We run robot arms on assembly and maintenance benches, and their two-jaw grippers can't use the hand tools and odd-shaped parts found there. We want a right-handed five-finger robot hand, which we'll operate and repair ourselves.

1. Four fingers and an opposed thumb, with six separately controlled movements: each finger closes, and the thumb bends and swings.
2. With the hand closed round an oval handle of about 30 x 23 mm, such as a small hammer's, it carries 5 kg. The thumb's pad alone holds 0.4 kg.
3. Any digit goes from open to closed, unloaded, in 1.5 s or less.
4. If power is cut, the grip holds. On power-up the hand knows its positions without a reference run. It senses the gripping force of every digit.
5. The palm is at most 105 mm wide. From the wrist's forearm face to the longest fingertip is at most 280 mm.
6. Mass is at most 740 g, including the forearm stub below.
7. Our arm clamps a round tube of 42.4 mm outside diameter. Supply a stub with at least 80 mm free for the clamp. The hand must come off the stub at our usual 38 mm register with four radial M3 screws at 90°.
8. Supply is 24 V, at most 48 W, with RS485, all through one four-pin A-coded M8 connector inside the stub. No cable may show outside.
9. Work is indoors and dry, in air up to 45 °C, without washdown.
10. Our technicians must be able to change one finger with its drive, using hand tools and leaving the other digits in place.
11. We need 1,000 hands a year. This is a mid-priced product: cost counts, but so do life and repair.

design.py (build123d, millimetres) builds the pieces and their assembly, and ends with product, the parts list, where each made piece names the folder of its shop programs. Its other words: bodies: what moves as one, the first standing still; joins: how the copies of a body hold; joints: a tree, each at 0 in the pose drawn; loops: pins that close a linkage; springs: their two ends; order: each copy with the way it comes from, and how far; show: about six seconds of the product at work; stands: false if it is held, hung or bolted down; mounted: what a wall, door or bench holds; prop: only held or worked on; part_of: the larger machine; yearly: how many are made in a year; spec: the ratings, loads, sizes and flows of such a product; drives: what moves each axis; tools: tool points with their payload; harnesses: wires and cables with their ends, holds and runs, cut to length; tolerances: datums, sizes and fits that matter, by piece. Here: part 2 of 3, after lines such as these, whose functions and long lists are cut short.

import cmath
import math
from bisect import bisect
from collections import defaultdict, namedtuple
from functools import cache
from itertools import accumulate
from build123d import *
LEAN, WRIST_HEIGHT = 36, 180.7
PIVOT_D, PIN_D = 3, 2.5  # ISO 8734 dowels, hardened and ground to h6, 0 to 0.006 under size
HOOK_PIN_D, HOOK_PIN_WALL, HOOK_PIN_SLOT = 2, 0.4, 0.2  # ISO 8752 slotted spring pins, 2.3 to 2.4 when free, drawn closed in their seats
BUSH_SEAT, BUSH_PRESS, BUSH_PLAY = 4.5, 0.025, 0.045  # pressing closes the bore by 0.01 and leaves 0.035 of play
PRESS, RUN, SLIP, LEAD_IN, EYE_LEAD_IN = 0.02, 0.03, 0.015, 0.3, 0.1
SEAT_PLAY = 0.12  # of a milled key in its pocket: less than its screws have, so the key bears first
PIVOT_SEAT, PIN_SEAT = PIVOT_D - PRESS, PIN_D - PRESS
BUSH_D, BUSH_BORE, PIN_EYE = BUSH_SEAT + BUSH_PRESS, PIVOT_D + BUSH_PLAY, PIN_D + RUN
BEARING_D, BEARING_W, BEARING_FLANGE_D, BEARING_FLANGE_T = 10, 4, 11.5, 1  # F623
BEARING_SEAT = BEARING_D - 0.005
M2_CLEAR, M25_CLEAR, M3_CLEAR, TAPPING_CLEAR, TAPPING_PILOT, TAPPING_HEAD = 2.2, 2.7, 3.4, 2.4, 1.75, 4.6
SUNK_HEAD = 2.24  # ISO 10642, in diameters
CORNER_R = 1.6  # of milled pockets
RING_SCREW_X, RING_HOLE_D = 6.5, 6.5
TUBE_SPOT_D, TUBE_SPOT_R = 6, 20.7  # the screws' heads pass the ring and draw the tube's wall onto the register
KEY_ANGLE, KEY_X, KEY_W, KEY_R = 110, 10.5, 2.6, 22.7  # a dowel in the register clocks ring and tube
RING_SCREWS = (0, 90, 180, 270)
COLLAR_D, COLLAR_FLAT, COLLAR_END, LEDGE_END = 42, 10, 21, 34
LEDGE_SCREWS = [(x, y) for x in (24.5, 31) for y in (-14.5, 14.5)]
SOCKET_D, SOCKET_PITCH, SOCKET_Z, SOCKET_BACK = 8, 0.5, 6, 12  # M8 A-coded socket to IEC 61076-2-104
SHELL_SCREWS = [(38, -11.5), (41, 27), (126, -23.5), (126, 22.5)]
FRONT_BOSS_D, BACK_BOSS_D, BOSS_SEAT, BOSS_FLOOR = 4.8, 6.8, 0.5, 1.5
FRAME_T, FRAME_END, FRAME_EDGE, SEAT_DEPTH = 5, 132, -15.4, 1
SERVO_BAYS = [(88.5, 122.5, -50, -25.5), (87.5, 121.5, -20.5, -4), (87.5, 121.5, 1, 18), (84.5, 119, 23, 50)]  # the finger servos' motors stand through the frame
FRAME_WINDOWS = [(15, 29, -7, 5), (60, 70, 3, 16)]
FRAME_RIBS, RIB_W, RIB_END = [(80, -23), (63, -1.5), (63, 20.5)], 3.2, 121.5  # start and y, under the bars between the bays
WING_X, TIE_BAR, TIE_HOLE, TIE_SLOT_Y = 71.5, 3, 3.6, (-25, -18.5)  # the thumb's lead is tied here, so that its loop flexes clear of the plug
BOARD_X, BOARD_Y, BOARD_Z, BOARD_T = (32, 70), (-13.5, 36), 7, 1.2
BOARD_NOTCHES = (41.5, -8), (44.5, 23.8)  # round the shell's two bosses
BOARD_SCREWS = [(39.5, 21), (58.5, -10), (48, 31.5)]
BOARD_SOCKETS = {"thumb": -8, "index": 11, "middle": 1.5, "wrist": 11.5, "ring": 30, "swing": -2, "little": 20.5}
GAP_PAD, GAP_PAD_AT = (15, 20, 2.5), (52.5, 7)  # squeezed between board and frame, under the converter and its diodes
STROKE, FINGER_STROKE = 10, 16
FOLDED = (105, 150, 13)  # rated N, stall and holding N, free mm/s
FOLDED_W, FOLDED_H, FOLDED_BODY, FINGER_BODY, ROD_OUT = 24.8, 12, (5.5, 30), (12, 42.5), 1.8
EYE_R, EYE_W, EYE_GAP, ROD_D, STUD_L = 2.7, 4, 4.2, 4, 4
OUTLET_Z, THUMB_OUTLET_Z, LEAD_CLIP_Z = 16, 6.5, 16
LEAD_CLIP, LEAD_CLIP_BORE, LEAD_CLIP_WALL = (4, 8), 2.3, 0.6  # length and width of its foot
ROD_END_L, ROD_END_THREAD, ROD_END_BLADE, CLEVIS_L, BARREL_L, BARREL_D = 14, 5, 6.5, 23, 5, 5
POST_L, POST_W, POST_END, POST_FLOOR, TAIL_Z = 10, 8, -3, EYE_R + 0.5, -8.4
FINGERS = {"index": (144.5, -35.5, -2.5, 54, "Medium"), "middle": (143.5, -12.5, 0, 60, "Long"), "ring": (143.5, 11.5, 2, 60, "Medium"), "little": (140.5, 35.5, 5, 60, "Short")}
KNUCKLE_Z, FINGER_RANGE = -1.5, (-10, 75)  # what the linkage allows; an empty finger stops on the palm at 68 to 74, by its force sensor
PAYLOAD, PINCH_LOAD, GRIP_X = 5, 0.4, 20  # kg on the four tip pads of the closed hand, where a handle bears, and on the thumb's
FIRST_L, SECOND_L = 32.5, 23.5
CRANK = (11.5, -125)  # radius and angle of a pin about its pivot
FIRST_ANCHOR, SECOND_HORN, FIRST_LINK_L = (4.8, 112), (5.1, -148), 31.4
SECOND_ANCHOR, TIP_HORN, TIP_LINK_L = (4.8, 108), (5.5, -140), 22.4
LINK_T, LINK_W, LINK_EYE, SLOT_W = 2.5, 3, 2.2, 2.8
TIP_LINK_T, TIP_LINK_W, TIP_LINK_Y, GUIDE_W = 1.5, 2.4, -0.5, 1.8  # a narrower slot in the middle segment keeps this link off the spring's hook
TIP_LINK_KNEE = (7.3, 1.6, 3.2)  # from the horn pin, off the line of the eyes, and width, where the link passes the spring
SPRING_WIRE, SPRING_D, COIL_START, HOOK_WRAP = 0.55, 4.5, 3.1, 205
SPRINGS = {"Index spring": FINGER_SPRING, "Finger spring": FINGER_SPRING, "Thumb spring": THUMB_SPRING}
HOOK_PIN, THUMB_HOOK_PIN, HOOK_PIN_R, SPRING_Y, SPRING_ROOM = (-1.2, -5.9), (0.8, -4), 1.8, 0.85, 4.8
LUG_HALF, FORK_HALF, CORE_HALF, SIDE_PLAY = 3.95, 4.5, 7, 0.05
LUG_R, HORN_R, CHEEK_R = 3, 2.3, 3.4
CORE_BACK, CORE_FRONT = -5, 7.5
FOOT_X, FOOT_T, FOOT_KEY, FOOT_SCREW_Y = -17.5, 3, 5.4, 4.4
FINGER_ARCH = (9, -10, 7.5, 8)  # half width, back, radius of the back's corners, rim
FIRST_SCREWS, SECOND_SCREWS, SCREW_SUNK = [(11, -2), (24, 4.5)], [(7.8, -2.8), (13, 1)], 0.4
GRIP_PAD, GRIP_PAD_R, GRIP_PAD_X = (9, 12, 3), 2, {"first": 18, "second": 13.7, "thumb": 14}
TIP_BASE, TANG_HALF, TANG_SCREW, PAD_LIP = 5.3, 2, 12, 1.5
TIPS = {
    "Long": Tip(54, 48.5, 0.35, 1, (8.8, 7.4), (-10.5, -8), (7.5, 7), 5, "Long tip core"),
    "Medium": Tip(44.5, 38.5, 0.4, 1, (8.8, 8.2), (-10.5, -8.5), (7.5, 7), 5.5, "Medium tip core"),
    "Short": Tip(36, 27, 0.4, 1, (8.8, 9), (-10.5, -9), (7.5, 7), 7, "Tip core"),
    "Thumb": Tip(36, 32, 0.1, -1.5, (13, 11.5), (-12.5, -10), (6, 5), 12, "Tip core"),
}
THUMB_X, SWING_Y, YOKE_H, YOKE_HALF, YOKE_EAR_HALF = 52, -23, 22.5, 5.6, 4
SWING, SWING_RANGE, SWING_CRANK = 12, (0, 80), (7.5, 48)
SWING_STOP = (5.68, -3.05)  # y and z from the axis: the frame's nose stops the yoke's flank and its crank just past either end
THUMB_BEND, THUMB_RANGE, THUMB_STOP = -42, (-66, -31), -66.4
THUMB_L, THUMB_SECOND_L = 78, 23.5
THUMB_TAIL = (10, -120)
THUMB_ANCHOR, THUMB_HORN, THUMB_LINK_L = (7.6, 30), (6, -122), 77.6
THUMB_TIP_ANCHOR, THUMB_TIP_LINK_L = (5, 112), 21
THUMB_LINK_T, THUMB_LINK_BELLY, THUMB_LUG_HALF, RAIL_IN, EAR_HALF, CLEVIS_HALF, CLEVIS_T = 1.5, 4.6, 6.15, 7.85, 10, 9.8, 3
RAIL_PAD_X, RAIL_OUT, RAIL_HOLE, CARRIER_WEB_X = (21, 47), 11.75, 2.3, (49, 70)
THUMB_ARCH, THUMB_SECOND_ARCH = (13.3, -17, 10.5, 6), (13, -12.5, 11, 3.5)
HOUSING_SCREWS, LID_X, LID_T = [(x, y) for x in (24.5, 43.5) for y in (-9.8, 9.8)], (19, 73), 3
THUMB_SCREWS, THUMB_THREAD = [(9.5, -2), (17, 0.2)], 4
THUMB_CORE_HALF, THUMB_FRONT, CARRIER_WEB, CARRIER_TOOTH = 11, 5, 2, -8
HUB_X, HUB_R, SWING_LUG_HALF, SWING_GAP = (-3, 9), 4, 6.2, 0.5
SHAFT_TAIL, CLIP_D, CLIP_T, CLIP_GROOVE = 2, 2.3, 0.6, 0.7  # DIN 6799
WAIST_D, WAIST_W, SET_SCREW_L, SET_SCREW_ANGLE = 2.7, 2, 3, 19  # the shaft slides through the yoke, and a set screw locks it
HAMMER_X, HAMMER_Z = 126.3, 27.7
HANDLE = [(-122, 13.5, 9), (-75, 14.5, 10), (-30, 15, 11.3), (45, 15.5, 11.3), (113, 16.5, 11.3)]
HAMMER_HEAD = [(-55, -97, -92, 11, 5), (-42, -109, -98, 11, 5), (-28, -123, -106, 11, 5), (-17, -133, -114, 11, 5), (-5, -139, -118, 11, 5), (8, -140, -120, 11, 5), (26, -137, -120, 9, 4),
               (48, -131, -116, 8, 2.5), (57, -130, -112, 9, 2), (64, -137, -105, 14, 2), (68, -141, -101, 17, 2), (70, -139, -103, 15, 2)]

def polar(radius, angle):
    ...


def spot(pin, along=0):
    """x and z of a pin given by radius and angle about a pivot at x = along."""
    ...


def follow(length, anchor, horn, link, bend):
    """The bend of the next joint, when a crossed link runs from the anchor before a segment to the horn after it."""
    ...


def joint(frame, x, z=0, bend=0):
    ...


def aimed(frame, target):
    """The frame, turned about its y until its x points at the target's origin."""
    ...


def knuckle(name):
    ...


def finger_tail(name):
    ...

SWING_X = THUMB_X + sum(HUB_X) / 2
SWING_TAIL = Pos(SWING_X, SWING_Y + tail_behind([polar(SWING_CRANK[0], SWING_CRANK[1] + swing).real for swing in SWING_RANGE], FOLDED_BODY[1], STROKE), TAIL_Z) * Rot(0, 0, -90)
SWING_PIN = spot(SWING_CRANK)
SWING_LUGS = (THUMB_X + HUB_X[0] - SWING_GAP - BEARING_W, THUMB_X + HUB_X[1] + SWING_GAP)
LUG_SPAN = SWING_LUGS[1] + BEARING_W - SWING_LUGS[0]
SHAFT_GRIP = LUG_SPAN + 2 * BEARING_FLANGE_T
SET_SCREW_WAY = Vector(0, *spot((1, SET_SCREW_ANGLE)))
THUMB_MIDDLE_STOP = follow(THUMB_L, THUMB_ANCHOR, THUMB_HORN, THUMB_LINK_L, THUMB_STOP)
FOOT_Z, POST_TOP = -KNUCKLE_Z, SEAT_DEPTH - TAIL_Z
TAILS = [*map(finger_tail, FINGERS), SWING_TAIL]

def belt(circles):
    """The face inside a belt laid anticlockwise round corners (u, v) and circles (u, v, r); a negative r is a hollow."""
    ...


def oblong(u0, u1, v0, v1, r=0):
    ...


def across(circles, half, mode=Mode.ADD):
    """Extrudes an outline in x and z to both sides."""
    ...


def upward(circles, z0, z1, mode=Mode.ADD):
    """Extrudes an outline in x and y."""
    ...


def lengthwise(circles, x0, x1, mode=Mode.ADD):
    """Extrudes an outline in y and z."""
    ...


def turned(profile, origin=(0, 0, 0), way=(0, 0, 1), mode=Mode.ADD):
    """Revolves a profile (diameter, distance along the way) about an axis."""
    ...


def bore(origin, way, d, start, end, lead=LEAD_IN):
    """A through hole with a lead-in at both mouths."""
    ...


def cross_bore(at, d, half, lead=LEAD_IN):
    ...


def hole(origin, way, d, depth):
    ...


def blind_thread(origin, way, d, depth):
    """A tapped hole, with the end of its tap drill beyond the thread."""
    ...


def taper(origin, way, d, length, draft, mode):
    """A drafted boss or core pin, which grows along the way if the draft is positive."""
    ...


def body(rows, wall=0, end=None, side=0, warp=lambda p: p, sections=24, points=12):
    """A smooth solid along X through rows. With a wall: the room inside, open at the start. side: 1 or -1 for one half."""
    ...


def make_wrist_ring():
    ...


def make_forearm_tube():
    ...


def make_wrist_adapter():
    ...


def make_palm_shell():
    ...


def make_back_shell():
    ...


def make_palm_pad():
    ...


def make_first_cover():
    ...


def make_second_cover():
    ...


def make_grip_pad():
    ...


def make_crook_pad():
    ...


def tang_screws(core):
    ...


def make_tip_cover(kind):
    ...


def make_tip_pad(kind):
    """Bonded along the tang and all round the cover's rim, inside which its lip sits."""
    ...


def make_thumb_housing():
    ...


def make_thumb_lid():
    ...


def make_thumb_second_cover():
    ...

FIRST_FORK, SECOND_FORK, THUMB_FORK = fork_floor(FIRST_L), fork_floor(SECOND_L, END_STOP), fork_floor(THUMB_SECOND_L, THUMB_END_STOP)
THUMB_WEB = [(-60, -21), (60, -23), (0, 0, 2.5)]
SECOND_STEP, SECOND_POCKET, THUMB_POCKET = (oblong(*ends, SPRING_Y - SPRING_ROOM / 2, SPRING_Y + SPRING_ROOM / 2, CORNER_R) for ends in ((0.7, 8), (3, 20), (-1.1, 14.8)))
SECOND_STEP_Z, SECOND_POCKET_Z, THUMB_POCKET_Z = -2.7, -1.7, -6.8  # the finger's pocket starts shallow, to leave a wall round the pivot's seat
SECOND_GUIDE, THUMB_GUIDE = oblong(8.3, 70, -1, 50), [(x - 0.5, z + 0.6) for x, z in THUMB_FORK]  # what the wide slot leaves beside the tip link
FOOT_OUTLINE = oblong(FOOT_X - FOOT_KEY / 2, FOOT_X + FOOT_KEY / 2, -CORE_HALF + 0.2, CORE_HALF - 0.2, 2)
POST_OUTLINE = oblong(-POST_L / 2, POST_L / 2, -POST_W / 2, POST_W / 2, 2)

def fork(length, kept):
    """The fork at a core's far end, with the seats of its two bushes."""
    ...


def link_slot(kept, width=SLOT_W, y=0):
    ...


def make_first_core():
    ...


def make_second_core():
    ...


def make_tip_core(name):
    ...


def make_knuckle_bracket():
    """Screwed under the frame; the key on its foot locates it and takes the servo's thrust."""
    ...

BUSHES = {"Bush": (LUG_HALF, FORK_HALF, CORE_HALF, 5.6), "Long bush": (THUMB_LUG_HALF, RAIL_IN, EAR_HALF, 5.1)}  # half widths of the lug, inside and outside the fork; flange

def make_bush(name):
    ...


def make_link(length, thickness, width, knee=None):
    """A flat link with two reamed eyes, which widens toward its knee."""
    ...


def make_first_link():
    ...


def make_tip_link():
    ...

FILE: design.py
def make_rod_end():
    neck = BARREL_L - ROD_END_L
    with BuildPart() as end:
        across([(-ROD_END_L, BARREL_D / 2), (-ROD_END_L, -BARREL_D / 2), (neck + 1.4, -BARREL_D / 2), (-4.3, -6.4, -5), (0, 0, LINK_EYE), (-4.3, 6.4, -5), (neck + 1.4, BARREL_D / 2)], BARREL_D / 2)
        for flank in ((-BARREL_D, -LINK_T / 2), (LINK_T / 2, BARREL_D)):
            upward(oblong(-ROD_END_BLADE, ROD_END_BLADE, *flank), -BARREL_D, BARREL_D, Mode.SUBTRACT)
        blind_thread((-ROD_END_L, 0, 0), (1, 0, 0), 3, ROD_END_THREAD)
        cross_bore((0, 0), PIN_EYE, LINK_T / 2, 0.1)
    return end.part


def make_tail_post():
    """Its oblong head sits in a pocket under the frame, which locates and clocks it."""
    with BuildPart() as post:
        upward(POST_OUTLINE, POST_END, POST_TOP)
        chamfer(post.faces().sort_by(Axis.Z)[-1].edges(), LEAD_IN)
        across(oblong(-POST_L, POST_L, -4, POST_FLOOR), EYE_GAP / 2, Mode.SUBTRACT)
        hole((0, 0, 0), (0, 0, 1), 2.5, POST_TOP)
        cross_bore((0, 0), PIN_SEAT, POST_W / 2)
    return post.part


# ---------------------------------------------------------------- thumb skeleton
YOKE_HEAD = [(0, -YOKE_H, LUG_R), (HUB_X[1] - HORN_R, spot(THUMB_ANCHOR)[1] - YOKE_H, HORN_R)]
YOKE_BODY = [(HUB_X[0], 2 * YOKE_H), *YOKE_HEAD, (HUB_X[1], 2 * YOKE_H)]


def make_thumb_yoke():
    """x is the swing axis; the thumb's base pivot stands at z = -YOKE_H."""
    (ax, az), (tx, tz), (x0, x1) = spot(THUMB_ANCHOR), spot(THUMB_TAIL), HUB_X
    middle, flank = (x0 + x1) / 2, [(THUMB_LUG_HALF, -2 * YOKE_H), (THUMB_LUG_HALF, -15), (YOKE_HALF, -9), (YOKE_HALF, 0)]
    with BuildPart() as yoke:
        across([(0, -YOKE_H, LUG_R - 0.2), (tx, tz - YOKE_H, HORN_R)], YOKE_EAR_HALF)
        across(oblong(-12, 12, -YOKE_H - 12, 0), EYE_GAP / 2, Mode.SUBTRACT)
        across([(x0, -HUB_R), *YOKE_HEAD, (x1, -HUB_R)], THUMB_LUG_HALF)
        lengthwise([*flank, *((-y, z) for y, z in reversed(flank))], -12, 12, Mode.INTERSECT)
        lengthwise([(-YOKE_HALF, -HUB_R), (YOKE_HALF, -HUB_R), (0, 0, HUB_R)], x0, x1)
        for a, b in ((-LUG_HALF, -SLOT_W / 2), (SLOT_W / 2, LUG_HALF)):
            lengthwise([(0, 0, LUG_R), (*SWING_PIN, HORN_R)], middle + a, middle + b)
        bore((0, 0, 0), (1, 0, 0), PIVOT_D + SLIP, x0, x1)
        hole((middle, 0, 0), SET_SCREW_WAY, 2, HUB_R + 1)
        bore((middle, *SWING_PIN), (1, 0, 0), PIN_SEAT, -LUG_HALF, LUG_HALF)
        cross_bore((0, -YOKE_H), PIVOT_SEAT, THUMB_LUG_HALF)
        cross_bore((ax, az - YOKE_H), PIN_SEAT, THUMB_LUG_HALF)
        cross_bore((tx, tz - YOKE_H), PIN_SEAT, YOKE_EAR_HALF)
    return yoke.part


def clevis_stop():
    """Where the back of the clevis lies in the carrier just past the open thumb: x and z of its outer and inner edge."""
    horn = THUMB_L + polar(*THUMB_HORN) * polar(1, THUMB_MIDDLE_STOP)
    along = polar(1, math.degrees(cmath.phase(horn - polar(*THUMB_TAIL) * polar(1, -THUMB_STOP))))
    return [(p.real, p.imag) for p in (horn + along * complex(-CLEVIS_L, side * CLEVIS_T / 2) for side in (-1, 1))]


def make_thumb_carrier():
    """A tooth on each rail stops the clevis when the open thumb is pushed back."""
    anchor, rim, tooth = spot(THUMB_TIP_ANCHOR, THUMB_L), THUMB_ARCH[3], min(clevis_stop())[0]
    with BuildPart() as carrier:
        across([(0, 0, CHEEK_R), (tooth - 6, -CHEEK_R - CORNER_R, -CORNER_R), (tooth - 3.5, CARRIER_TOOTH), (tooth, CARRIER_TOOTH), (tooth + CORNER_R, -2.6, -CORNER_R),
                (THUMB_L - 4, -5.7, -3), (THUMB_L, 0, CHEEK_R), (*anchor, HORN_R), (THUMB_L - 5, rim + 1.6, -1.6), (14, rim - 5, 5)], EAR_HALF)
        across(oblong(*RAIL_PAD_X, -CHEEK_R, rim), RAIL_OUT)
        upward(oblong(-9, THUMB_L + 9, -RAIL_IN, RAIL_IN), -9, rim - CARRIER_WEB, Mode.SUBTRACT)
        for x0, x1 in ((-9, CARRIER_WEB_X[0]), (CARRIER_WEB_X[1], THUMB_L + 9)):
            upward(oblong(x0, x1, -RAIL_IN, RAIL_IN, 2.6), 0, 9, Mode.SUBTRACT)
        for x in (0, THUMB_L):
            cross_bore((x, 0), BUSH_SEAT, EAR_HALF)
        cross_bore(anchor, PIN_SEAT, EAR_HALF)
        for x, y in HOUSING_SCREWS:
            hole((x, y, rim), (0, 0, -1), RAIL_HOLE, 12)
    return carrier.part


def make_thumb_core():
    end, horn, front = THUMB_SECOND_L, spot(THUMB_HORN), THUMB_FRONT
    with BuildPart() as core:
        across([(10, -CHEEK_R), (end, 0, CHEEK_R), (10, CHEEK_R)], CORE_HALF)
        across([(4.5, -4.5), (19.5, -4.5), (19.5, front), (8, front)], THUMB_CORE_HALF)
        across([(0, 0, LUG_R), (*horn, HORN_R), (6, horn[1] - HORN_R), (12, -4.5), (9, 1.5)], THUMB_LUG_HALF)
        link_slot(THUMB_GUIDE)
        link_slot(THUMB_WEB, GUIDE_W, TIP_LINK_Y)
        fork(end, THUMB_FORK)
        cross_bore((0, 0), PIVOT_SEAT, THUMB_LUG_HALF)
        cross_bore(horn, PIN_SEAT, THUMB_LUG_HALF)
        cross_bore(THUMB_HOOK_PIN, HOOK_PIN_D, THUMB_LUG_HALF)
        upward(THUMB_POCKET, THUMB_POCKET_Z, 9, Mode.SUBTRACT)
        for x, z in THUMB_SCREWS:
            for side in (-1, 1):
                blind_thread((x, side * THUMB_CORE_HALF, z), (0, -side, 0), 2, THUMB_THREAD)
    return core.part


def make_thumb_clevis():
    with BuildPart() as clevis:
        across([(-CLEVIS_L, CLEVIS_T / 2), (-CLEVIS_L, -CLEVIS_T / 2), (-4, -CLEVIS_T / 2), (0, 0, LINK_EYE), (-4, CLEVIS_T / 2)], CLEVIS_HALF)
        across(oblong(-CLEVIS_L, BARREL_L - CLEVIS_L, -BARREL_D / 2, BARREL_D / 2), LUG_HALF)
        upward(oblong(BARREL_L - CLEVIS_L, 9, -RAIL_IN, RAIL_IN), -5, 5, Mode.SUBTRACT)
        hole((-CLEVIS_L, 0, 0), (1, 0, 0), 3, BARREL_L)
        cross_bore((0, 0), PIN_EYE, CLEVIS_HALF, 0.1)
    return clevis.part


def make_thumb_link():
    """Straight, with a belly against buckling; the rail and the servo's case guide its two faces."""
    return make_link(THUMB_LINK_L, THUMB_LINK_T, LINK_W, (THUMB_LINK_L / 2, 0, THUMB_LINK_BELLY))


def make_thumb_tip_link():
    return make_link(THUMB_TIP_LINK_L, TIP_LINK_T, TIP_LINK_W, TIP_LINK_KNEE)


def make_swing_shaft():
    with BuildPart() as shaft:
        Cylinder(PIVOT_D / 2, SHAFT_GRIP + 2 * SHAFT_TAIL)
        chamfer(shaft.edges().filter_by(GeomType.CIRCLE), LEAD_IN)
        for side in (-1, 1):
            turned([(CLIP_D, 0), (PIVOT_D, 0), (PIVOT_D, CLIP_GROOVE), (CLIP_D, CLIP_GROOVE)], (0, 0, side * SHAFT_GRIP / 2), (0, 0, side), Mode.SUBTRACT)
        turned([(WAIST_D, 0), (PIVOT_D, 0), (PIVOT_D, WAIST_W), (WAIST_D, WAIST_W)], (0, 0, -WAIST_W / 2), mode=Mode.SUBTRACT)
    return shaft.part


# ---------------------------------------------------------------- frame and board
def seat(place, outline):
    """The pocket under the frame for a key of that outline."""
    return [(*tuple((place * Pos(x, y)).position)[:2], r + SEAT_PLAY / 2) for x, y, r in outline]


FRAME_SEATS = [*(seat(knuckle(name), FOOT_OUTLINE) for name in FINGERS), *(seat(tail, POST_OUTLINE) for tail in TAILS)]
FOOT_SCREWS = [tuple((knuckle(name) * Pos(FOOT_X, side * FOOT_SCREW_Y)).position)[:2] for name in FINGERS for side in (-1, 1)]
TIE_SLOT = oblong(WING_X + TIE_BAR, WING_X + TIE_BAR + TIE_HOLE, *TIE_SLOT_Y, CORNER_R)


def make_palm_frame():
    """Solid from the wrist to the thumb, where the moment is greatest, and ribbed between the servos."""
    neck, r = SWING_Y + BEARING_D / 2 + 0.2, CORNER_R
    with BuildPart() as frame:
        upward([(COLLAR_END, neck), (LEDGE_END, neck), (LEDGE_END + 4, FRAME_EDGE - 3, -3), (SWING_LUGS[0] - r, FRAME_EDGE - r, -r), (SWING_LUGS[0], SWING_Y + SWING_STOP[0]),
                (SWING_LUGS[0] + LUG_SPAN, SWING_Y + SWING_STOP[0]), (SWING_LUGS[0] + LUG_SPAN + r, FRAME_EDGE - r, -r), (WING_X - r, FRAME_EDGE - r, -r), (WING_X + 2, -36.5, 2),
                (FRAME_END - 2, -40.8, 2), (FRAME_END - 2, 41.5, 2), (119, 41, 2), (88, 42, -5), (70, 35, 2), (52, 33, 3), (41, 27, 4), (30, 25, -5), (COLLAR_END, 20)], 0, FRAME_T)
        for x in SWING_LUGS:
            upward(oblong(x, x + BEARING_W, SWING_Y - SWING_LUG_HALF, FRAME_EDGE + 2), -SWING_LUG_HALF, SWING_LUG_HALF)
        upward(oblong(SWING_LUGS[0], SWING_LUGS[0] + LUG_SPAN, FRAME_EDGE, BOARD_SCREWS[1][1]), FRAME_T, SWING_LUG_HALF)
        upward(oblong(SWING_X - 3, SWING_X + 3, SWING_Y + SWING_STOP[0], FRAME_EDGE + 1), SWING_STOP[1], SWING_LUG_HALF)
        for x0, x1 in ((SWING_LUGS[0] + BEARING_W, SWING_X - 3), (SWING_X + 3, SWING_LUGS[1])):
            upward(oblong(x0, x1, SWING_Y, FRAME_EDGE, r), -1, 9, Mode.SUBTRACT)
        bore((SWING_LUGS[0], SWING_Y, 0), (1, 0, 0), BEARING_SEAT, 0, LUG_SPAN + LEAD_IN)
        for window in (*SERVO_BAYS, *FRAME_WINDOWS):
            upward(oblong(*window, 2.6), -1, 9, Mode.SUBTRACT)
        upward(TIE_SLOT, -1, 9, Mode.SUBTRACT)
        for start, y in FRAME_RIBS:
            upward([(start + RIB_W / 2, y, RIB_W / 2), (RIB_END - RIB_W / 2, y, RIB_W / 2)], -SWING_LUG_HALF, 0)
        for x, y in BOARD_SCREWS:
            taper((x, y, FRAME_T), (0, 0, 1), 4.6, BOARD_Z - FRAME_T, 0, Mode.ADD)
            hole((x, y, 0), (0, 0, 1), 2, BOARD_Z)
        for pocket in FRAME_SEATS:
            upward(pocket, 0, SEAT_DEPTH, Mode.SUBTRACT)
        for x, y in FOOT_SCREWS:
            hole((x, y, 0), (0, 0, 1), 2.5, FRAME_T)
        with Locations(*((tail.position.X, tail.position.Y, FRAME_T) for tail in TAILS)):
            CounterSinkHole(M25_CLEAR / 2, 2.5 * SUNK_HEAD / 2, counter_sink_angle=90)
        for x, y in LEDGE_SCREWS:
            hole((x, y, 0), (0, 0, 1), M3_CLEAR, FRAME_T)
        for x, y in SHELL_SCREWS:
            hole((x, y, 0), (0, 0, 1), TAPPING_CLEAR, FRAME_T)
            hole((x, y, FRAME_T), (0, 0, -1), FRONT_BOSS_D + 0.2, BOSS_SEAT)
    return frame.part


def make_main_board():
    (x0, x1), (y0, y1), ((ax, ay), (bx, by)) = BOARD_X, BOARD_Y, BOARD_NOTCHES
    with BuildPart() as board:
        upward([(x0 + 1, ay + 1, 1), (ax - 2, ay - 2, -2), (ax + 1, y0 + 1, 1), (x1 - 1, y0 + 1, 1), (x1 - 1, y1 - 1, 1), (bx + 5, y1 - 5, 5), (bx - 2, by + 2, -2), (x0 + 4, by - 4, 4)], 0, BOARD_T)
        for x, y in BOARD_SCREWS:
            hole((x, y, 0), (0, 0, 1), M2_CLEAR, BOARD_T)
    return board.part


# ---------------------------------------------------------------- bought parts
def tail_eye(reach):  # on the force-sensing servos the eye holds a spherical plain bearing
    across([(0, 0, EYE_R), (reach, -2), (reach, 2)], EYE_W / 2)
    cross_bore((0, 0), PIN_EYE, EYE_W / 2, 0.1)


def force_sensor(end):
    turned([(0, 5.5), (9, 5.5), (9, 8.5), (6, 8.5), (6, end), (0, end)], way=(1, 0, 0))


def make_folded_case():
    """Folded servo: the motor lies beside the screw."""
    (start, end), half = FOLDED_BODY, FOLDED_H / 2
    with BuildPart() as case:
        tail_eye(start)
        lengthwise(oblong(half - FOLDED_W, half, -half, half, 2), start, end)
        hole((end, 0, 0), (-1, 0, 0), ROD_D + 0.06, STROKE + 8.4)
    return case.part


def make_finger_case():
    """Folded servo of the fingers and the thumb, with the long stroke and a force sensor: the motor lies over the screw."""
    (start, end), half = FINGER_BODY, FOLDED_H / 2
    with BuildPart() as case:
        tail_eye(6)
        force_sensor(start)
        lengthwise(oblong(-half, half, -half, FOLDED_W - half, 3), start, end)
        hole((end, 0, 0), (-1, 0, 0), ROD_D + 0.06, FINGER_STROKE + 8.4)
    return case.part


def make_servo_rod(stroke=STROKE):
    """The origin is the shoulder behind the M3 stud."""
    with BuildPart() as rod:
        turned([(0, -stroke - 10), (ROD_D, -stroke - 10), (ROD_D, 0), (3, 0), (3, STUD_L - 0.3), (2.4, STUD_L), (0, STUD_L)], way=(1, 0, 0))
    return rod.part


def make_wrist_socket():
    with BuildPart() as socket:
        turned([(0, -3), (5.6, -3), (5.6, -10), (SOCKET_D, -10), (SOCKET_D, 7), (6, 7), (6, SOCKET_BACK), (0, SOCKET_BACK)])
        with BuildSketch():
            RegularPolygon(5, 6, major_radius=False)
        extrude(amount=-2.5)
        with Locations((0, 0, -6)), PolarLocations(1.7, 4, 45):
            Cylinder(0.5, 6)
    return socket.part


def make_sleeve(inner, outer, length):
    with BuildPart() as sleeve:
        turned([(inner, 0), (outer, 0), (outer, length), (inner, length)])
        chamfer(sleeve.edges().filter_by(GeomType.CIRCLE).group_by(SortBy.RADIUS)[-1], 0.15)
    return sleeve.part


def make_flanged_ring():
    with BuildPart() as ring:
        add(make_sleeve(6.4, BEARING_D, BEARING_W))
        turned([(8, 0), (BEARING_FLANGE_D, 0), (BEARING_FLANGE_D, BEARING_FLANGE_T), (8, BEARING_FLANGE_T)])
    return ring.part


def make_spring(name):
    """Extension spring with open hooks, stretched along x from the hook pin to the tip's horn pin."""
    (coils, free, _), span = SPRINGS[name], spring_spans[name]
    r, bore_d, tip = (SPRING_D - SPRING_WIRE) / 2, SPRING_D - 2 * SPRING_WIRE, polar(1, HOOK_WRAP - 90)
    start, end = COIL_START, COIL_START + (coils + 1) * SPRING_WIRE + span + (HOOK_PIN_D + PIN_D) / 2 - free
    with BuildPart() as spring:
        turned([(bore_d - 0.1, start), (SPRING_D + 0.1, start), (SPRING_D + 0.1, end), (bore_d - 0.1, end)], way=(1, 0, 0))
        for root, pin_x, pin_d, out in ((start, 0, HOOK_PIN_D, -1), (end, span, PIN_D, 1)):
            x = pin_x - out * (bore_d - pin_d) / 2
            hook = Wire([Edge.make_line((root - out * SPRING_WIRE, 0, -r), (x, 0, -r)), Edge.make_three_point_arc((x, 0, -r), (x + out * r, 0, 0), (x + out * r * tip.real, 0, r * tip.imag))])
            sweep(Face(Wire.make_circle(SPRING_WIRE / 2, Plane(hook @ 0, z_dir=hook % 0))), hook)
    return spring.part


def make_lead_clip():
    (length, width), wall, r = LEAD_CLIP, LEAD_CLIP_WALL, LEAD_CLIP_BORE / 2 + LEAD_CLIP_WALL
    with BuildPart() as clip:
        upward(oblong(-length / 2, length / 2, -width / 2, width / 2, 0.5), 0, wall)
        lengthwise([(-r, 0), (r, 0), (0, r, r)], -length / 2, length / 2)
        hole((-length / 2, 0, r), (1, 0, 0), LEAD_CLIP_BORE, length)
        upward(oblong(-length, length, -0.4, 0.4), r, 2 * r, Mode.SUBTRACT)
    return clip.part


def make_gap_pad():
    with BuildPart() as pad:
        Box(*GAP_PAD[:2], BOARD_Z - FRAME_T, align=(Align.CENTER, Align.CENTER, Align.MIN))
    return pad.part


def make_dowel(d, length):
    with BuildPart() as dowel:
        Cylinder(d / 2, length, align=(Align.CENTER, Align.CENTER, Align.MIN))
        chamfer(dowel.edges().filter_by(GeomType.CIRCLE), d / 10)
    return dowel.part


def make_spring_pin(d, length):
    """Its slot faces the spring's coil, so that the hook bears on its closed back."""
    with BuildPart() as spring_pin:
        add(make_sleeve(d - 2 * HOOK_PIN_WALL, d, length))
        upward(oblong(0, d, -HOOK_PIN_SLOT / 2, HOOK_PIN_SLOT / 2), 0, length, Mode.SUBTRACT)
    return spring_pin.part


def hex_socket(z, flats, depth):
    extrude(Pos(0, 0, z) * belt([spot((flats / math.sqrt(3), 60 * k)) for k in range(6)]), -depth, mode=Mode.SUBTRACT)


def make_cap_screw(d, length, head, key):
    with BuildPart() as screw:
        turned([(0, -length), (0.76 * d, -length), (d, 0.12 * d - length), (d, 0), (head, 0), (head, 0.9 * d), (head - 0.16 * d, d), (0, d)])
        hex_socket(d, key, 0.55 * d)
    return screw.part


def make_sunk_screw(d, length, key):
    with BuildPart() as screw:
        turned([(0, -length), (0.8 * d, -length), (d, 0.1 * d - length), (d, (1 - SUNK_HEAD) * d / 2), (SUNK_HEAD * d, 0), (0, 0)])
        hex_socket(0, key, 0.44 * d)
    return screw.part


def make_button_screw(d, length, head, key):
    with BuildPart() as screw:
        turned([(0, -length), (0.76 * d, -length), (d, 0.12 * d - length), (d, 0), (head, 0), (head, 0.55 * d), (0, 0.55 * d)])
        fillet(screw.edges().sort_by(Axis.Z)[-1], 0.47 * d)
        hex_socket(0.55 * d, key, 0.35 * d)
    return screw.part


def make_set_screw(d, length, key):
    with BuildPart() as screw:
        turned([(0, -length), (0.76 * d, -length), (d, 0.12 * d - length), (d, 0), (0, 0)])
        hex_socket(0, key, 0.5 * d)
    return screw.part


def make_tapping_screw(length):
    with BuildPart() as screw:
        turned([(0, -length), (0.4, -length), (2.2, 1.76 - length), (2.2, 0), (4.2, 0), (4.2, 1.06), (2.8, 1.83), (0, 1.83)])
        with Locations((0, 0, 1.83)):
            Box(2.2, 0.5, 2, mode=Mode.SUBTRACT)
            Box(0.5, 2.2, 2, mode=Mode.SUBTRACT)
    return screw.part


def make_shaft_clip():
    with BuildPart() as clip:
        turned([(CLIP_D, 0), (6, 0), (6, CLIP_T), (CLIP_D, CLIP_T)])
        upward(oblong(0, 4, -0.95, 0.95), 0, CLIP_T, Mode.SUBTRACT)
    return clip.part


def make_hammer_handle():
    with BuildPart() as handle:
        add(Rot(0, 0, 90) * body([(y, -a, a, -b, b, (2.2, 2.2), 0) for y, a, b in HANDLE], end=(2, "flat"), sections=40))
    return handle.part


def make_hammer_head():
    with BuildPart() as head:
        add(body([(x, y0, y1, -t, t, (n, n), 0) for x, y0, y1, t, n in HAMMER_HEAD], sections=40))
        add(make_hammer_handle(), mode=Mode.SUBTRACT)
    return head.part


# ---------------------------------------------------------------- where each copy stands, what holds it and when it goes in
HAND = Plane((0, 0, WRIST_HEIGHT), x_dir=(-math.sin(math.radians(LEAN)), 0, -math.cos(math.radians(LEAN))), z_dir=(0, -1, 0)).location
places, bodies = defaultdict(list), defaultdict(list, palm=[])
joins, joints, loops, drives, tools, harnesses, springs = [], [], [], [], [], [], []
spring_spans = {}


def point(frame, x=0, y=0, z=0):
    return list((frame * Pos(x, y, z)).position)


def way(frame, x=0, y=0, z=0):
    return list(((frame * Pos(x, y, z)).position - frame.position).normalized())


def put(piece, on, place, *held):
    """Places a copy on a body, joined to another copy if held names it and the join; gives its name."""
    places[piece].append(place)
    name = f"{piece}-{len(places[piece])}"
    bodies[on].append(name)
    if held:
        joins.append([name, *held])
    return name


def step(copies, frame=None, x=0, y=0, z=0, travel=30):
    copies = [copies] if isinstance(copies, str) else copies
    return {"put": copies, "from": way(frame, x, y, z), "travel": travel} if frame else {"put": copies}

def moves(frame, *shifts):
    return [list((frame * Pos(shift)).position - frame.position) for shift in shifts]


def outward(frame, y, side=1):
    """A frame at y on that side of a joint, with its z pointing out along the pivot."""
    return frame * Pos(0, side * y, 0) * Rot(-90 * side, 0, 0)


def hinge(name, on, moved, frame, **more):
    joints.append({"name": name, "type": "hinge", "on": on, "moves": moved, "at": point(frame), "axis": way(frame, y=-1), **more})


def close_loop(a, b, frame):
    loops.append({"between": [a, b], "at": point(frame), "axis": way(frame, y=-1)})


HOOK_PINS = {"Hook pin": 8, "Thumb hook pin": 12}
DOWELS = {"Finger pivot": (PIVOT_D, 14), "Thumb pivot": (PIVOT_D, 20), "Short pin": (PIN_D, 8), "Anchor pin": (PIN_D, 14), "Yoke pin": (PIN_D, 18), "Clevis pin": (PIN_D, 20),
          "Carrier pin": (PIN_D, 20), **{name: (HOOK_PIN_D + PRESS, length) for name, length in HOOK_PINS.items()}}


def pin(piece, on, frame, into):
    """The step that presses a dowel through a joint."""
    length = DOWELS[piece][1]
    return step(put(piece, on, outward(frame, -length / 2), into, "press"), frame, y=1, travel=length + 4)


def bushed(core, on, frames, piece="Bush"):
    """A core with its bushes, each set into the fork and drawn home to its flange; as a group."""
    inside = BUSHES[piece][1]
    steps = [{"put": [put(piece, on, outward(frame, inside, side), core, "press")], "path": moves(frame, (0, -side * inside, 0), (0, 0, -15))} for frame in frames for side in (-1, 1)]
    return {"group": f"bushed {core}", "steps": [step(core), *steps]}


def covered(piece, on, frame, screws, flank):
    """The steps that fit a segment's cover and its screws."""
    steps = [step(put(piece, on, frame), frame, z=-1)]
    for side in (-1, 1):
        steps.append(step([put("Cover screw", on, outward(joint(frame, x, z), flank - SCREW_SUNK, side)) for x, z in screws], frame, y=side, travel=8))
    return steps


def grip_pad(on, frame, x, z, core, piece="Grip pad"):
    return step(put(piece, on, joint(frame, x, z), core, "glue"), frame, z=1, travel=3)


def tip_steps(kind, on, frame):
    """A tip's core with its cover and pad; gives the core and the steps."""
    core, cover = put(TIPS[kind].core, on, frame), put(f"{kind} tip cover", on, frame)
    screws = [put("Tip screw", on, joint(frame, x, TANG_HALF)) for x in tang_screws(TIPS[kind].core)]
    pad = put(f"{kind} tip pad", on, frame, core, "glue")
    joins.append([pad, cover, "glue"])
    return core, [step(core), step(cover, frame, z=-1), step(screws, frame, z=1), step(pad, frame, z=1)]


def link(piece, name, on, to, start, end, y=0):
    """A link that hinges on one body and closes a loop on another."""
    hinge(name, on, name, start * Pos(0, y, 0))
    close_loop(name, to, end * Pos(0, y, 0))
    return put(piece, name, aimed(start, end) * Pos(0, y, 0) * Rot(90, 0, 0))


def spring(piece, on, to, hook, horn):
    """The step that hooks a spring over the tip's horn pin, once that is pressed, and swings it in to the segment's hook pin."""
    frame, swing = aimed(hook, horn), 30
    spring_spans[piece] = (horn.position - hook.position).length
    copy = put(piece, on, frame * Pos(0, SPRING_Y, 0))
    springs.append({"copy": copy, "from": [on, point(hook, y=SPRING_Y)], "to": [to, point(horn, y=SPRING_Y)]})
    return {"put": [copy], "turn": {"at": point(horn), "axis": way(horn, y=-1), "angle": swing}, "path": moves(joint(frame, 0, 0, swing), (3, 0, 0), (0, 0, -25))}


def servo(kind, name, on, to, tail, crank, end="Rod end", reach=ROD_END_L):
    """A linear servo between its tail pin and a crank pin; gives its frame, its two parts and its group."""
    frame = aimed(tail, crank)
    span = (crank.position - tail.position).length
    case, rod = put(f"{kind} servo case", f"{name} servo", frame), put(f"{kind} servo rod", f"{name} rod", joint(frame, span - reach))
    eye = put(end, f"{name} rod", joint(frame, span))
    hinge(f"{name} servo", on, f"{name} servo", tail)
    joints.append({"name": f"{name} stroke", "type": "slide", "on": f"{name} servo", "moves": f"{name} rod", "at": point(frame, span - reach - STROKE), "axis": way(frame, 1)})
    close_loop(f"{name} rod", to, crank)
    return frame, [case, rod], {"group": f"{name} drive", "steps": [step([case, rod]), step(eye, frame, 1, travel=8)]}


def drive(name, by, newtons, stall, mm_per_s, lever):
    """Rates a joint from its servo's catalogue figures and its mean lever, in mm of stroke a radian."""
    drives.append({"joint": name, "by": by, "rated": round(newtons * lever / 1000, 2), "peak": round(stall * lever / 1000, 2), "speed": round(math.degrees(mm_per_s / lever))})


def mean_lever(limits, stroke):
    """stroke: as much of the servo's as the range uses; the rest takes up tolerances."""
    return stroke / math.radians(limits[1] - limits[0])


def finger(name):
    """One finger with its bracket, servo and tail post: built on the bench, then lifted into its two seats under the frame."""
    bend, kind = FINGERS[name][3:]
    second_bend = follow(FIRST_L, FIRST_ANCHOR, SECOND_HORN, FIRST_LINK_L, bend)
    tip_bend = follow(SECOND_L, SECOND_ANCHOR, TIP_HORN, TIP_LINK_L, second_bend)
    base, tail = HAND * knuckle(name), HAND * finger_tail(name)
    first = joint(base, 0, 0, bend)
    second = joint(first, FIRST_L, 0, second_bend)
    tip = joint(second, SECOND_L, 0, tip_bend)
    a, b, c = f"{name} first", f"{name} second", f"{name} tip"
    hinge(name, "palm", a, first, range=[limit - bend for limit in FINGER_RANGE])
    hinge(f"{name} middle joint", a, b, second)
    hinge(f"{name} end joint", b, c, tip)
    crank, first_anchor, second_anchor = joint(first, *spot(CRANK)), joint(base, *spot(FIRST_ANCHOR)), joint(first, *spot(SECOND_ANCHOR, FIRST_L))
    second_horn, tip_horn, hook = joint(second, *spot(SECOND_HORN)), joint(tip, *spot(TIP_HORN)), joint(second, *HOOK_PIN)
    bracket, post = put("Knuckle bracket", "palm", base), put("Tail post", "palm", tail)
    first_core, second_core = put("First core", a, first), put("Second core", b, second)
    tip_core, steps = tip_steps(kind, c, tip)
    axis, unit, drive_group = servo("Finger", name, "palm", a, tail, crank)
    drive(name, unit, *FOLDED, mean_lever(FINGER_RANGE, 15.5))
    tools.append({"on": tip_core, "at": point(tip, GRIP_X, 0, TIPS[kind].front[0]), "payload_kg": PAYLOAD / len(FINGERS)})
    steps += [
        step(link("Tip link", f"{name} tip link", a, c, second_anchor, tip_horn, TIP_LINK_Y), second, -1), pin("Short pin", c, tip_horn, tip_core),
        step(f"@bushed {second_core}", second, -2, 0, 1, 40), pin("Finger pivot", c, tip, tip_core),
        spring("Index spring" if name == "index" else "Finger spring", b, c, hook, tip_horn), pin("Hook pin", b, hook, second_core),
        step(link("First link", f"{name} first link", "palm", b, first_anchor, second_horn), first, -1), pin("Short pin", b, second_horn, second_core),
        step(f"@bushed {first_core}", first, -2, 0, 1, 50), pin("Finger pivot", b, second, second_core), pin("Anchor pin", a, second_anchor, first_core),
        step(f"@bushed {bracket}", base, -2, 0, 1), pin("Finger pivot", a, first, first_core), pin("Anchor pin", "palm", first_anchor, bracket),
        step(f"@{name} drive", axis, -1), pin("Short pin", a, crank, first_core),
        step(post, base, -1), pin("Short pin", "palm", tail, post),
        *covered("Second cover", b, second, SECOND_SCREWS, FINGER_ARCH[0]), *covered("First cover", a, first, FIRST_SCREWS, FINGER_ARCH[0]),
        grip_pad(a, first, GRIP_PAD_X["first"], CORE_FRONT, first_core), grip_pad(b, second, GRIP_PAD_X["second"], CORE_FRONT, second_core, "Grip pad" if name == "little" else "Crook pad"),
    ]
    screws = [put("Foot screw", "palm", base * Pos(FOOT_X, side * FOOT_SCREW_Y, FOOT_Z - FOOT_T) * Rot(180, 0, 0)) for side in (-1, 1)]
    servo_lead(name, unit[0], point(axis, FINGER_BODY[0], 0, OUTLET_Z), way(axis, -1), way(axis, y=1), [["servo", LEAD_L[name], *(point(HAND, *p) for p in LEAD_WAYS[name]), "board"]])
    return [bushed(second_core, b, [joint(second, SECOND_L)]), bushed(first_core, a, [joint(first, FIRST_L)]), bushed(bracket, "palm", [base]), drive_group,
            {"group": f"{name} finger", "steps": steps}, {"put": [f"@{name} finger"], "path": moves(base, (0, 0, -12), (90, 0, 0))},
            step(screws, base, z=-1), step(put("Post screw", "palm", joint(tail, 0, FRAME_T - TAIL_Z)), base, z=1)]


def thumb():
    """The thumb on its yoke, built on the bench with the servo that swings it, then hung in the frame."""
    second_bend = follow(THUMB_L, THUMB_ANCHOR, THUMB_HORN, THUMB_LINK_L, THUMB_BEND)
    tip_bend = follow(THUMB_SECOND_L, THUMB_TIP_ANCHOR, TIP_HORN, THUMB_TIP_LINK_L, second_bend)
    hub = HAND * Pos(THUMB_X, SWING_Y, 0) * Rot(180 + SWING, 0, 0)
    base = joint(hub, 0, -YOKE_H)
    first = joint(base, 0, 0, THUMB_BEND)
    second = joint(first, THUMB_L, 0, second_bend)
    tip = joint(second, THUMB_SECOND_L, 0, tip_bend)
    y, a, b, c = "thumb yoke", "thumb first", "thumb second", "thumb tip"
    hinge("swing", "palm", y, HAND * Pos(SWING_X, SWING_Y, 0) * Rot(0, 0, 90), range=[limit - SWING for limit in SWING_RANGE])
    hinge("thumb", y, a, first, range=[limit - THUMB_BEND for limit in THUMB_RANGE])
    hinge("thumb middle joint", a, b, second)
    hinge("thumb end joint", b, c, tip)
    tail, anchor, horn = joint(base, *spot(THUMB_TAIL)), joint(base, *spot(THUMB_ANCHOR)), joint(second, *spot(THUMB_HORN))
    tip_anchor, tip_horn = joint(first, *spot(THUMB_TIP_ANCHOR, THUMB_L)), joint(tip, *spot(TIP_HORN))
    yoke, carrier, core = put("Thumb yoke", y, hub), put("Thumb carrier", a, first), put("Thumb core", b, second)
    tip_core, steps = tip_steps("Thumb", c, tip)
    axis, unit, drive_group = servo("Thumb", "thumb", y, b, tail, horn, "Thumb clevis", CLEVIS_L)
    drive("thumb", unit, *FOLDED, mean_lever(THUMB_RANGE, 10.4))
    clip_seat = joint(axis, FINGER_BODY[0], LEAD_CLIP_Z, 90)
    lead_clip = put("Lead clip", "thumb servo", clip_seat, unit[0], "glue")
    drive_group["steps"].append(step(lead_clip, axis, -1, travel=16))
    links = [step(link("Thumb link", f"thumb link {k}", y, b, anchor, horn, side * (THUMB_LUG_HALF + RAIL_IN) / 2), aimed(anchor, horn), -1, travel=100) for k, side in ((1, -1), (2, 1))]
    screws = [put("Housing screw", a, first * Pos(u, v, THUMB_ARCH[3] + 1.1)) for u, v in HOUSING_SCREWS]
    hook = joint(second, *THUMB_HOOK_PIN)
    tools.append({"on": tip_core, "at": point(tip, GRIP_X, 0, TIPS["Thumb"].front[1]), "payload_kg": PINCH_LOAD})
    steps += [
        step(link("Thumb tip link", "thumb tip link", a, c, tip_anchor, tip_horn, TIP_LINK_Y), second, -1), pin("Short pin", c, tip_horn, tip_core),
        spring("Thumb spring", b, c, hook, tip_horn),
        step(f"@bushed {core}", second, -1, travel=40), pin("Finger pivot", c, tip, tip_core), pin("Thumb hook pin", b, hook, core),
        step(yoke, first, -1), {"put": [f"@bushed {carrier}"], "path": moves(first, (-5, 0, 5), (0, 0, 35))},
        pin("Thumb pivot", y, first, yoke), pin("Thumb pivot", b, second, core), pin("Carrier pin", a, tip_anchor, carrier),
        *links, pin("Yoke pin", y, anchor, yoke),
        step("@thumb drive", first, z=-1), pin("Clevis pin", b, horn, core), pin("Short pin", y, tail, yoke),
        *covered("Thumb second cover", b, second, THUMB_SCREWS, THUMB_SECOND_ARCH[0]),
        grip_pad(b, second, GRIP_PAD_X["thumb"], THUMB_FRONT, core),
        step(put("Thumb housing", a, first), first, z=-1), step(put("Thumb lid", a, first), first, z=1), step(screws, first, z=1, travel=20),
    ]
    holds = {"clip": {"by": lead_clip, "at": point(clip_seat, z=LEAD_CLIP_BORE / 2 + LEAD_CLIP_WALL), "along": way(clip_seat, 1)},
             "tie": {"tie": "Palm frame-1", "at": point(HAND, WING_X + TIE_BAR / 2, sum(TIE_SLOT_Y) / 2, FRAME_T + 1.4), "along": way(HAND, 1, 1)}}
    runs = [["servo", LEAD_L["thumb outlet"], "clip"], {"via": ["clip", LEAD_L["thumb"], *(point(HAND, *p) for p in LEAD_WAYS["thumb"]), "tie"], "cover": "braid"}, ["tie", LEAD_L["thumb plug"], "board"]]
    servo_lead("thumb", unit[0], point(axis, FINGER_BODY[0], 0, THUMB_OUTLET_Z), way(axis, -1), way(axis, y=1), runs, holds)

    crank, swing_tail = hub * Pos(sum(HUB_X) / 2, *SWING_PIN) * Rot(180, 0, 0) * Rot(0, 0, -90), HAND * SWING_TAIL
    swing_axis, unit, swing_group = servo("Swing", "swing", "palm", y, swing_tail, crank)
    drive("swing", unit, *FOLDED, mean_lever(SWING_RANGE, 9.6))
    post = put("Tail post", "palm", swing_tail)
    swing_group["steps"] += [step(post, swing_tail, -1), pin("Short pin", "palm", swing_tail, post)]
    steps += [step("@swing drive", swing_axis, -1), pin("Short pin", y, crank, yoke)]
    runs = [{"via": ["servo", LEAD_L["swing"], *(point(HAND, *p) for p in LEAD_WAYS["swing"]), "board"], "cover": "braid"}]
    servo_lead("swing", unit[0], point(swing_axis, FOLDED_BODY[1] - 4, FOLDED_H / 2 - FOLDED_W, 2), way(swing_axis, y=-1), way(swing_axis, 1), runs)

    def on_axis(x, side=1):
        return HAND * Pos(x, SWING_Y, 0) * Rot(0, 90 * side, 0)

    seats = {side: on_axis(SWING_X + side * SHAFT_GRIP / 2, -side) for side in (-1, 1)}
    bearings = [{"put": [put("Bearing outer ring", "palm", place, "Palm frame-1", "press"), put("Bearing inner ring", y, place)], "path": moves(HAND, (side * BEARING_W, 0, 0), (0, -30, 0))} for side, place in seats.items()]
    shaft = put("Swing shaft", y, on_axis(SWING_X))
    clips = [put("Shaft clip", y, on_axis(SWING_X + (side * (SHAFT_GRIP + CLIP_GROOVE) - CLIP_T) / 2), shaft, "snap") for side in (-1, 1)]
    lock = hub * Pos(sum(HUB_X) / 2, 0, 0) * Rot(SET_SCREW_ANGLE - 90, 0, 0) * Pos(0, 0, WAIST_D / 2 + SET_SCREW_L)
    return [bushed(core, b, [joint(second, THUMB_SECOND_L)]), bushed(carrier, a, [first, joint(first, THUMB_L)], "Long bush"), drive_group, swing_group, {"group": "thumb", "steps": steps},
            *bearings, {"put": ["@thumb"], "path": moves(HAND, (0, 0, -1.1), (0, -5, 0), (0, -5.5, -4), (0, -70, 0))}, step(shaft, HAND, -1), step(clips, HAND, z=-1, travel=10), step(put("Set screw", y, lock), lock, z=1, travel=10),
            step(put("Post screw", "palm", joint(swing_tail, 0, FRAME_T - TAIL_Z)), HAND, z=1)]


# Rails: +24V from the host through the M8 wrist socket, 2 A peak, fused on the board; +8V from the board's converter, 5 A peak; +3V3 for its logic.
# Each servo holds its own motor driver, absolute position sensor and, but for the swing's, force sensor, and takes +8V (0.8 A at stall, its own 1 A fuse), ground and the serial bus through its lead.
# There are no brakes and no stop button: the host's stop circuit cuts the 24 V, and the self-locking screws hold the grip.
SOCKET_REFS = {name: f"J{k}" for k, name in enumerate(BOARD_SOCKETS, 1)}
SERVO_PINS = (("GND", "black", 0.8), ("+8V_{}", "black", 0.8), ("SERVO_TX", "black", 0.01), ("SERVO_RX", "black", 0.01))
WRIST_PINS = (("+24V", "brown", 2), ("BUS_A", "white", 0.05), ("GND", "blue", 2), ("BUS_B", "black", 0.05))
# The thumb's lead flexes between its clip and its tie, which are never more than 35 apart.
LEAD_L = {"index": 55, "middle": 27, "ring": 32, "little": 24, "thumb outlet": 13, "thumb": 40, "thumb plug": 18, "swing": 28, "wrist": 24}
LEAD_WAYS = {"index": [(84, -24, 10), (82, 2, 12)], "middle": [], "ring": [(81, 20, 12)], "little": [], "thumb": [(68, -31, 11)], "swing": [(24, -1, 2)]}


def servo_lead(name, case, at, out, row, runs, holds=None):
    harnesses.append({
        "name": f"{name.capitalize()} lead", "after": "Main board-1",
        "ends": {"servo": {"on": case, "by": "lead", "at": at, "out": out, "row": row, "pitch": 0.85}, "board": {"board": "Main board-1", "ref": SOCKET_REFS[name], "keyed": "any socket serves: the servos are addressed on one bus"}},
        "holds": holds or {}, "runs": runs,
        "wires": [[net.format(SOCKET_REFS[name]), f"servo.{k}", f"board.{k}", f"AWG30 silicone {colour}", amps] for k, (net, colour, amps) in enumerate(SERVO_PINS, 1)],
    })


def palm():
    """The wrist, the board and the shells, once the digits are on the frame."""
    adapter, socket = put("Wrist adapter", "palm", HAND), put("Wrist socket", "palm", HAND * Pos(0, 0, SOCKET_Z) * Rot(0, 90, 0))
    front = put("Palm shell", "palm", HAND)
    harnesses.append({
        "name": "Wrist lead", "after": "Main board-1",
        "ends": {"socket": {"on": socket, "by": "lead", "at": point(HAND, SOCKET_BACK, 0, SOCKET_Z), "out": way(HAND, 1), "row": way(HAND, y=1), "pitch": 1.4}, "board": {"board": "Main board-1", "ref": SOCKET_REFS["wrist"], "fitted_in_place": True}},
        "runs": [{"via": ["socket", LEAD_L["wrist"], "board"], "cover": "twisted"}],
        "wires": [[net, f"socket.{k}", f"board.{k}", f"AWG24 silicone {colour}", amps] for k, (net, colour, amps) in enumerate(WRIST_PINS, 1)],
    })
    radials = [HAND * Pos(RING_SCREW_X, 0, 0) * Rot(-angle, 0, 0) * Pos(0, 0, TUBE_SPOT_R) for angle in RING_SCREWS]
    key = HAND * Pos(KEY_X, 0, 0) * Rot(90 - KEY_ANGLE, 0, 0) * Pos(0, KEY_R - 0.5 - DOWELS["Short pin"][1] / 2, 0)
    return [
        {"group": "wrist", "steps": [step(adapter), step(socket, HAND, -1), pin("Short pin", "palm", key, adapter), step(put("Wrist ring", "palm", HAND, adapter, "press"), HAND, -1, travel=40)]},
        step("@wrist", HAND, -1), step([put("Ledge screw", "palm", HAND * Pos(x, y, FRAME_T)) for x, y in LEDGE_SCREWS], HAND, z=1),
        step(put("Thermal gap pad", "palm", HAND * Pos(*GAP_PAD_AT, FRAME_T), "Palm frame-1", "glue"), HAND, z=1, travel=10),
        step(put("Main board", "palm", HAND * Pos(0, 0, BOARD_Z)), HAND, z=1, travel=90),
        step([put("Small screw", "palm", HAND * Pos(x, y, BOARD_Z + BOARD_T)) for x, y in BOARD_SCREWS], HAND, z=1, travel=90),
        {"group": "palm shell", "steps": [step(front), step(put("Palm pad", "palm", HAND, front, "glue"), HAND, z=1)]},
        {"put": ["@palm shell"], "path": moves(HAND, (0, 0, 10), (0, 10, 4), (0, 100, 0))},
        step(put("Back shell", "palm", HAND), HAND, z=-1),
        step([put("Shell screw", "palm", HAND * Pos(x, y, -BOSS_FLOOR) * Rot(180, 0, 0)) for x, y in SHELL_SCREWS], HAND, z=-1, travel=40),
        step(put("Forearm tube", "palm", HAND), HAND, -1),
        *(step(put("Wrist screw", "palm", frame), frame, z=1, travel=16) for frame in radials),
    ]


def hammer():
    frame = HAND * Pos(HAMMER_X, 0, HAMMER_Z)
    (y0, half0, _), (y1, half1, _) = HANDLE[-2:]
    flank = (half0 - half1, y0 - y1)  # the flared handle slides along the crook pads
    joints.append({"name": "hammer", "type": "slide", "on": "palm", "moves": "hammer", "at": point(frame), "axis": way(frame, *flank), "range": [0, 180], "comes_out": True, "holds_by": ["Long tip pad-1", "Hammer handle-1"]})
    return [step([put("Hammer handle", "hammer", frame), put("Hammer head", "hammer", frame)], frame, *flank, travel=180)]


order = [step(put("Palm frame", "palm", HAND)), *(s for name in FINGERS for s in finger(name)), *thumb(), *palm(), *hammer()]


def copies(piece, shape):
    return [place * shape for place in places[piece]]


if __name__ == "__main__":
    assembly = Compound(children=[
        *copies("Palm frame", make_palm_frame()),  # Palm frame
        *copies("Palm shell", make_palm_shell()),  # Palm shell
        *copies("Back shell", make_back_shell()),  # Back shell
        *copies("Palm pad", make_palm_pad()),  # Palm pad
        *copies("Wrist adapter", make_wrist_adapter()),  # Wrist adapter
        *copies("Wrist ring", make_wrist_ring()),  # Wrist ring
        *copies("Forearm tube", make_forearm_tube()),  # Forearm tube
        *copies("Wrist socket", make_wrist_socket()),  # Wrist socket
        *copies("Main board", make_main_board()),  # Main board
        *copies("Knuckle bracket", make_knuckle_bracket()),  # Knuckle bracket
        *copies("First core", make_first_core()),  # First core
        *copies("Second core", make_second_core()),  # Second core
        *copies("Long tip core", make_tip_core("Long tip core")),  # Long tip core
        *copies("Medium tip core", make_tip_core("Medium tip core")),  # Medium tip core
        *copies("Tip core", make_tip_core("Tip core")),  # Tip core
        *copies("First link", make_first_link()),  # First link
        *copies("Tip link", make_tip_link()),  # Tip link
        *copies("First cover", make_first_cover()),  # First cover
        *copies("Second cover", make_second_cover()),  # Second cover
        *copies("Grip pad", make_grip_pad()),  # Grip pad
        *copies("Crook pad", make_crook_pad()),  # Crook pad
        *copies("Long tip cover", make_tip_cover("Long")),  # Long tip cover
        *copies("Medium tip cover", make_tip_cover("Medium")),  # Medium tip cover
        *copies("Short tip cover", make_tip_cover("Short")),  # Short tip cover
        *copies("Thumb tip cover", make_tip_cover("Thumb")),  # Thumb tip cover
        *copies("Long tip pad", make_tip_pad("Long")),  # Long tip pad
        *copies("Medium tip pad", make_tip_pad("Medium")),  # Medium tip pad
        *copies("Short tip pad", make_tip_pad("Short")),  # Short tip pad
        *copies("Thumb tip pad", make_tip_pad("Thumb")),  # Thumb tip pad
        *copies("Rod end", make_rod_end()),  # Rod end
        *copies("Tail post", make_tail_post()),  # Tail post
        *copies("Thumb yoke", make_thumb_yoke()),  # Thumb yoke
        *copies("Thumb carrier", make_thumb_carrier()),  # Thumb carrier
        *copies("Thumb core", make_thumb_core()),  # Thumb core
        *copies("Thumb clevis", make_thumb_clevis()),  # Thumb clevis
        *copies("Thumb link", make_thumb_link()),  # Thumb link
        *copies("Thumb tip link", make_thumb_tip_link()),  # Thumb tip link
        *copies("Thumb housing", make_thumb_housing()),  # Thumb housing
        *copies("Thumb lid", make_thumb_lid()),  # Thumb lid
        *copies("Thumb second cover", make_thumb_second_cover()),  # Thumb second cover
        *copies("Swing shaft", make_swing_shaft()),  # Swing shaft
        *copies("Finger servo case", make_finger_case()),  # Finger servo case
        *copies("Finger servo rod", make_servo_rod(FINGER_STROKE)),  # Finger servo rod
        *copies("Thumb servo case", make_finger_case()),  # Thumb servo case
        *copies("Thumb servo rod", make_servo_rod(FINGER_STROKE)),  # Thumb servo rod
        *copies("Swing servo case", make_folded_case()),  # Swing servo case
        *copies("Swing servo rod", make_servo_rod()),  # Swing servo rod
        *copies("Bearing inner ring", make_sleeve(PIVOT_D, 6, BEARING_W)),  # Bearing inner ring
        *copies("Bearing outer ring", make_flanged_ring()),  # Bearing outer ring
        *copies("Index spring", make_spring("Index spring")),  # Index spring
        *copies("Finger spring", make_spring("Finger spring")),  # Finger spring
        *copies("Thumb spring", make_spring("Thumb spring")),  # Thumb spring
        *copies("Bush", make_bush("Bush")),  # Bush
        *copies("Long bush", make_bush("Long bush")),  # Long bush
        *copies("Finger pivot", make_dowel(*DOWELS["Finger pivot"])),  # Finger pivot
        *copies("Thumb pivot", make_dowel(*DOWELS["Thumb pivot"])),  # Thumb pivot
        *copies("Short pin", make_dowel(*DOWELS["Short pin"])),  # Short pin
        *copies("Anchor pin", make_dowel(*DOWELS["Anchor pin"])),  # Anchor pin
        *copies("Yoke pin", make_dowel(*DOWELS["Yoke pin"])),  # Yoke pin
        *copies("Clevis pin", make_dowel(*DOWELS["Clevis pin"])),  # Clevis pin
        *copies("Carrier pin", make_dowel(*DOWELS["Carrier pin"])),  # Carrier pin
        *copies("Hook pin", make_spring_pin(*DOWELS["Hook pin"])),  # Hook pin
        *copies("Thumb hook pin", make_spring_pin(*DOWELS["Thumb hook pin"])),  # Thumb hook pin
        *copies("Shaft clip", make_shaft_clip()),  # Shaft clip
        *copies("Lead clip", make_lead_clip()),  # Lead clip
        *copies("Thermal gap pad", make_gap_pad()),  # Thermal gap pad
        *copies("Cover screw", make_sunk_screw(2, 5, 1.3)),  # Cover screw
        *copies("Post screw", make_sunk_screw(2.5, 8, 1.5)),  # Post screw
        *copies("Small screw", make_cap_screw(2, 6, 3.8, 1.5)),  # Small screw
        *copies("Foot screw", make_cap_screw(2.5, 8, 4.5, 2)),  # Foot screw
        *copies("Set screw", make_set_screw(2, SET_SCREW_L, 0.9)),  # Set screw
        *copies("Ledge screw", make_button_screw(3, 10, 5.7, 2)),  # Ledge screw
        *copies("Wrist screw", make_cap_screw(3, 8, 5.5, 2.5)),  # Wrist screw
        *copies("Tip screw", make_tapping_screw(9.5)),  # Tip screw
        *copies("Shell screw", make_tapping_screw(13)),  # Shell screw
        *copies("Housing screw", make_tapping_screw(16)),  # Housing screw
        *copies("Hammer handle", make_hammer_handle()),  # Hammer handle
        *copies("Hammer head", make_hammer_head()),  # Hammer head
    ])


def made(material, finish, *names):
    return {name: {"folder": name.lower().replace(" ", "_"), "material": material, "finish": finish} for name in names}


def servo_unit(kind, name, grams):
    stud = {"male": True, "d": 3, "pitch": 0.5, "from": [0, 0, 0], "to": [STUD_L, 0, 0]}
    return {f"{kind} servo case": {"bought": name, "material": "aluminium 6061-T6", "finish": "aluminium", "grams": grams - 2},
            f"{kind} servo rod": {"bought": name, "material": "stainless steel 303", "finish": "stainless steel", "grams": 2, "threads": [stud]}}


def fingers_at(bend):
    return {name: bend - sizes[3] for name, sizes in FINGERS.items()}


SERVO_INSIDE = "coreless motor, planetary reducer, self-locking lead screw, position sensor, driver, 8 V 0.8 A"
product = {
    "name": "Six-drive five-finger dexterous hand",
    "yearly": 1000,
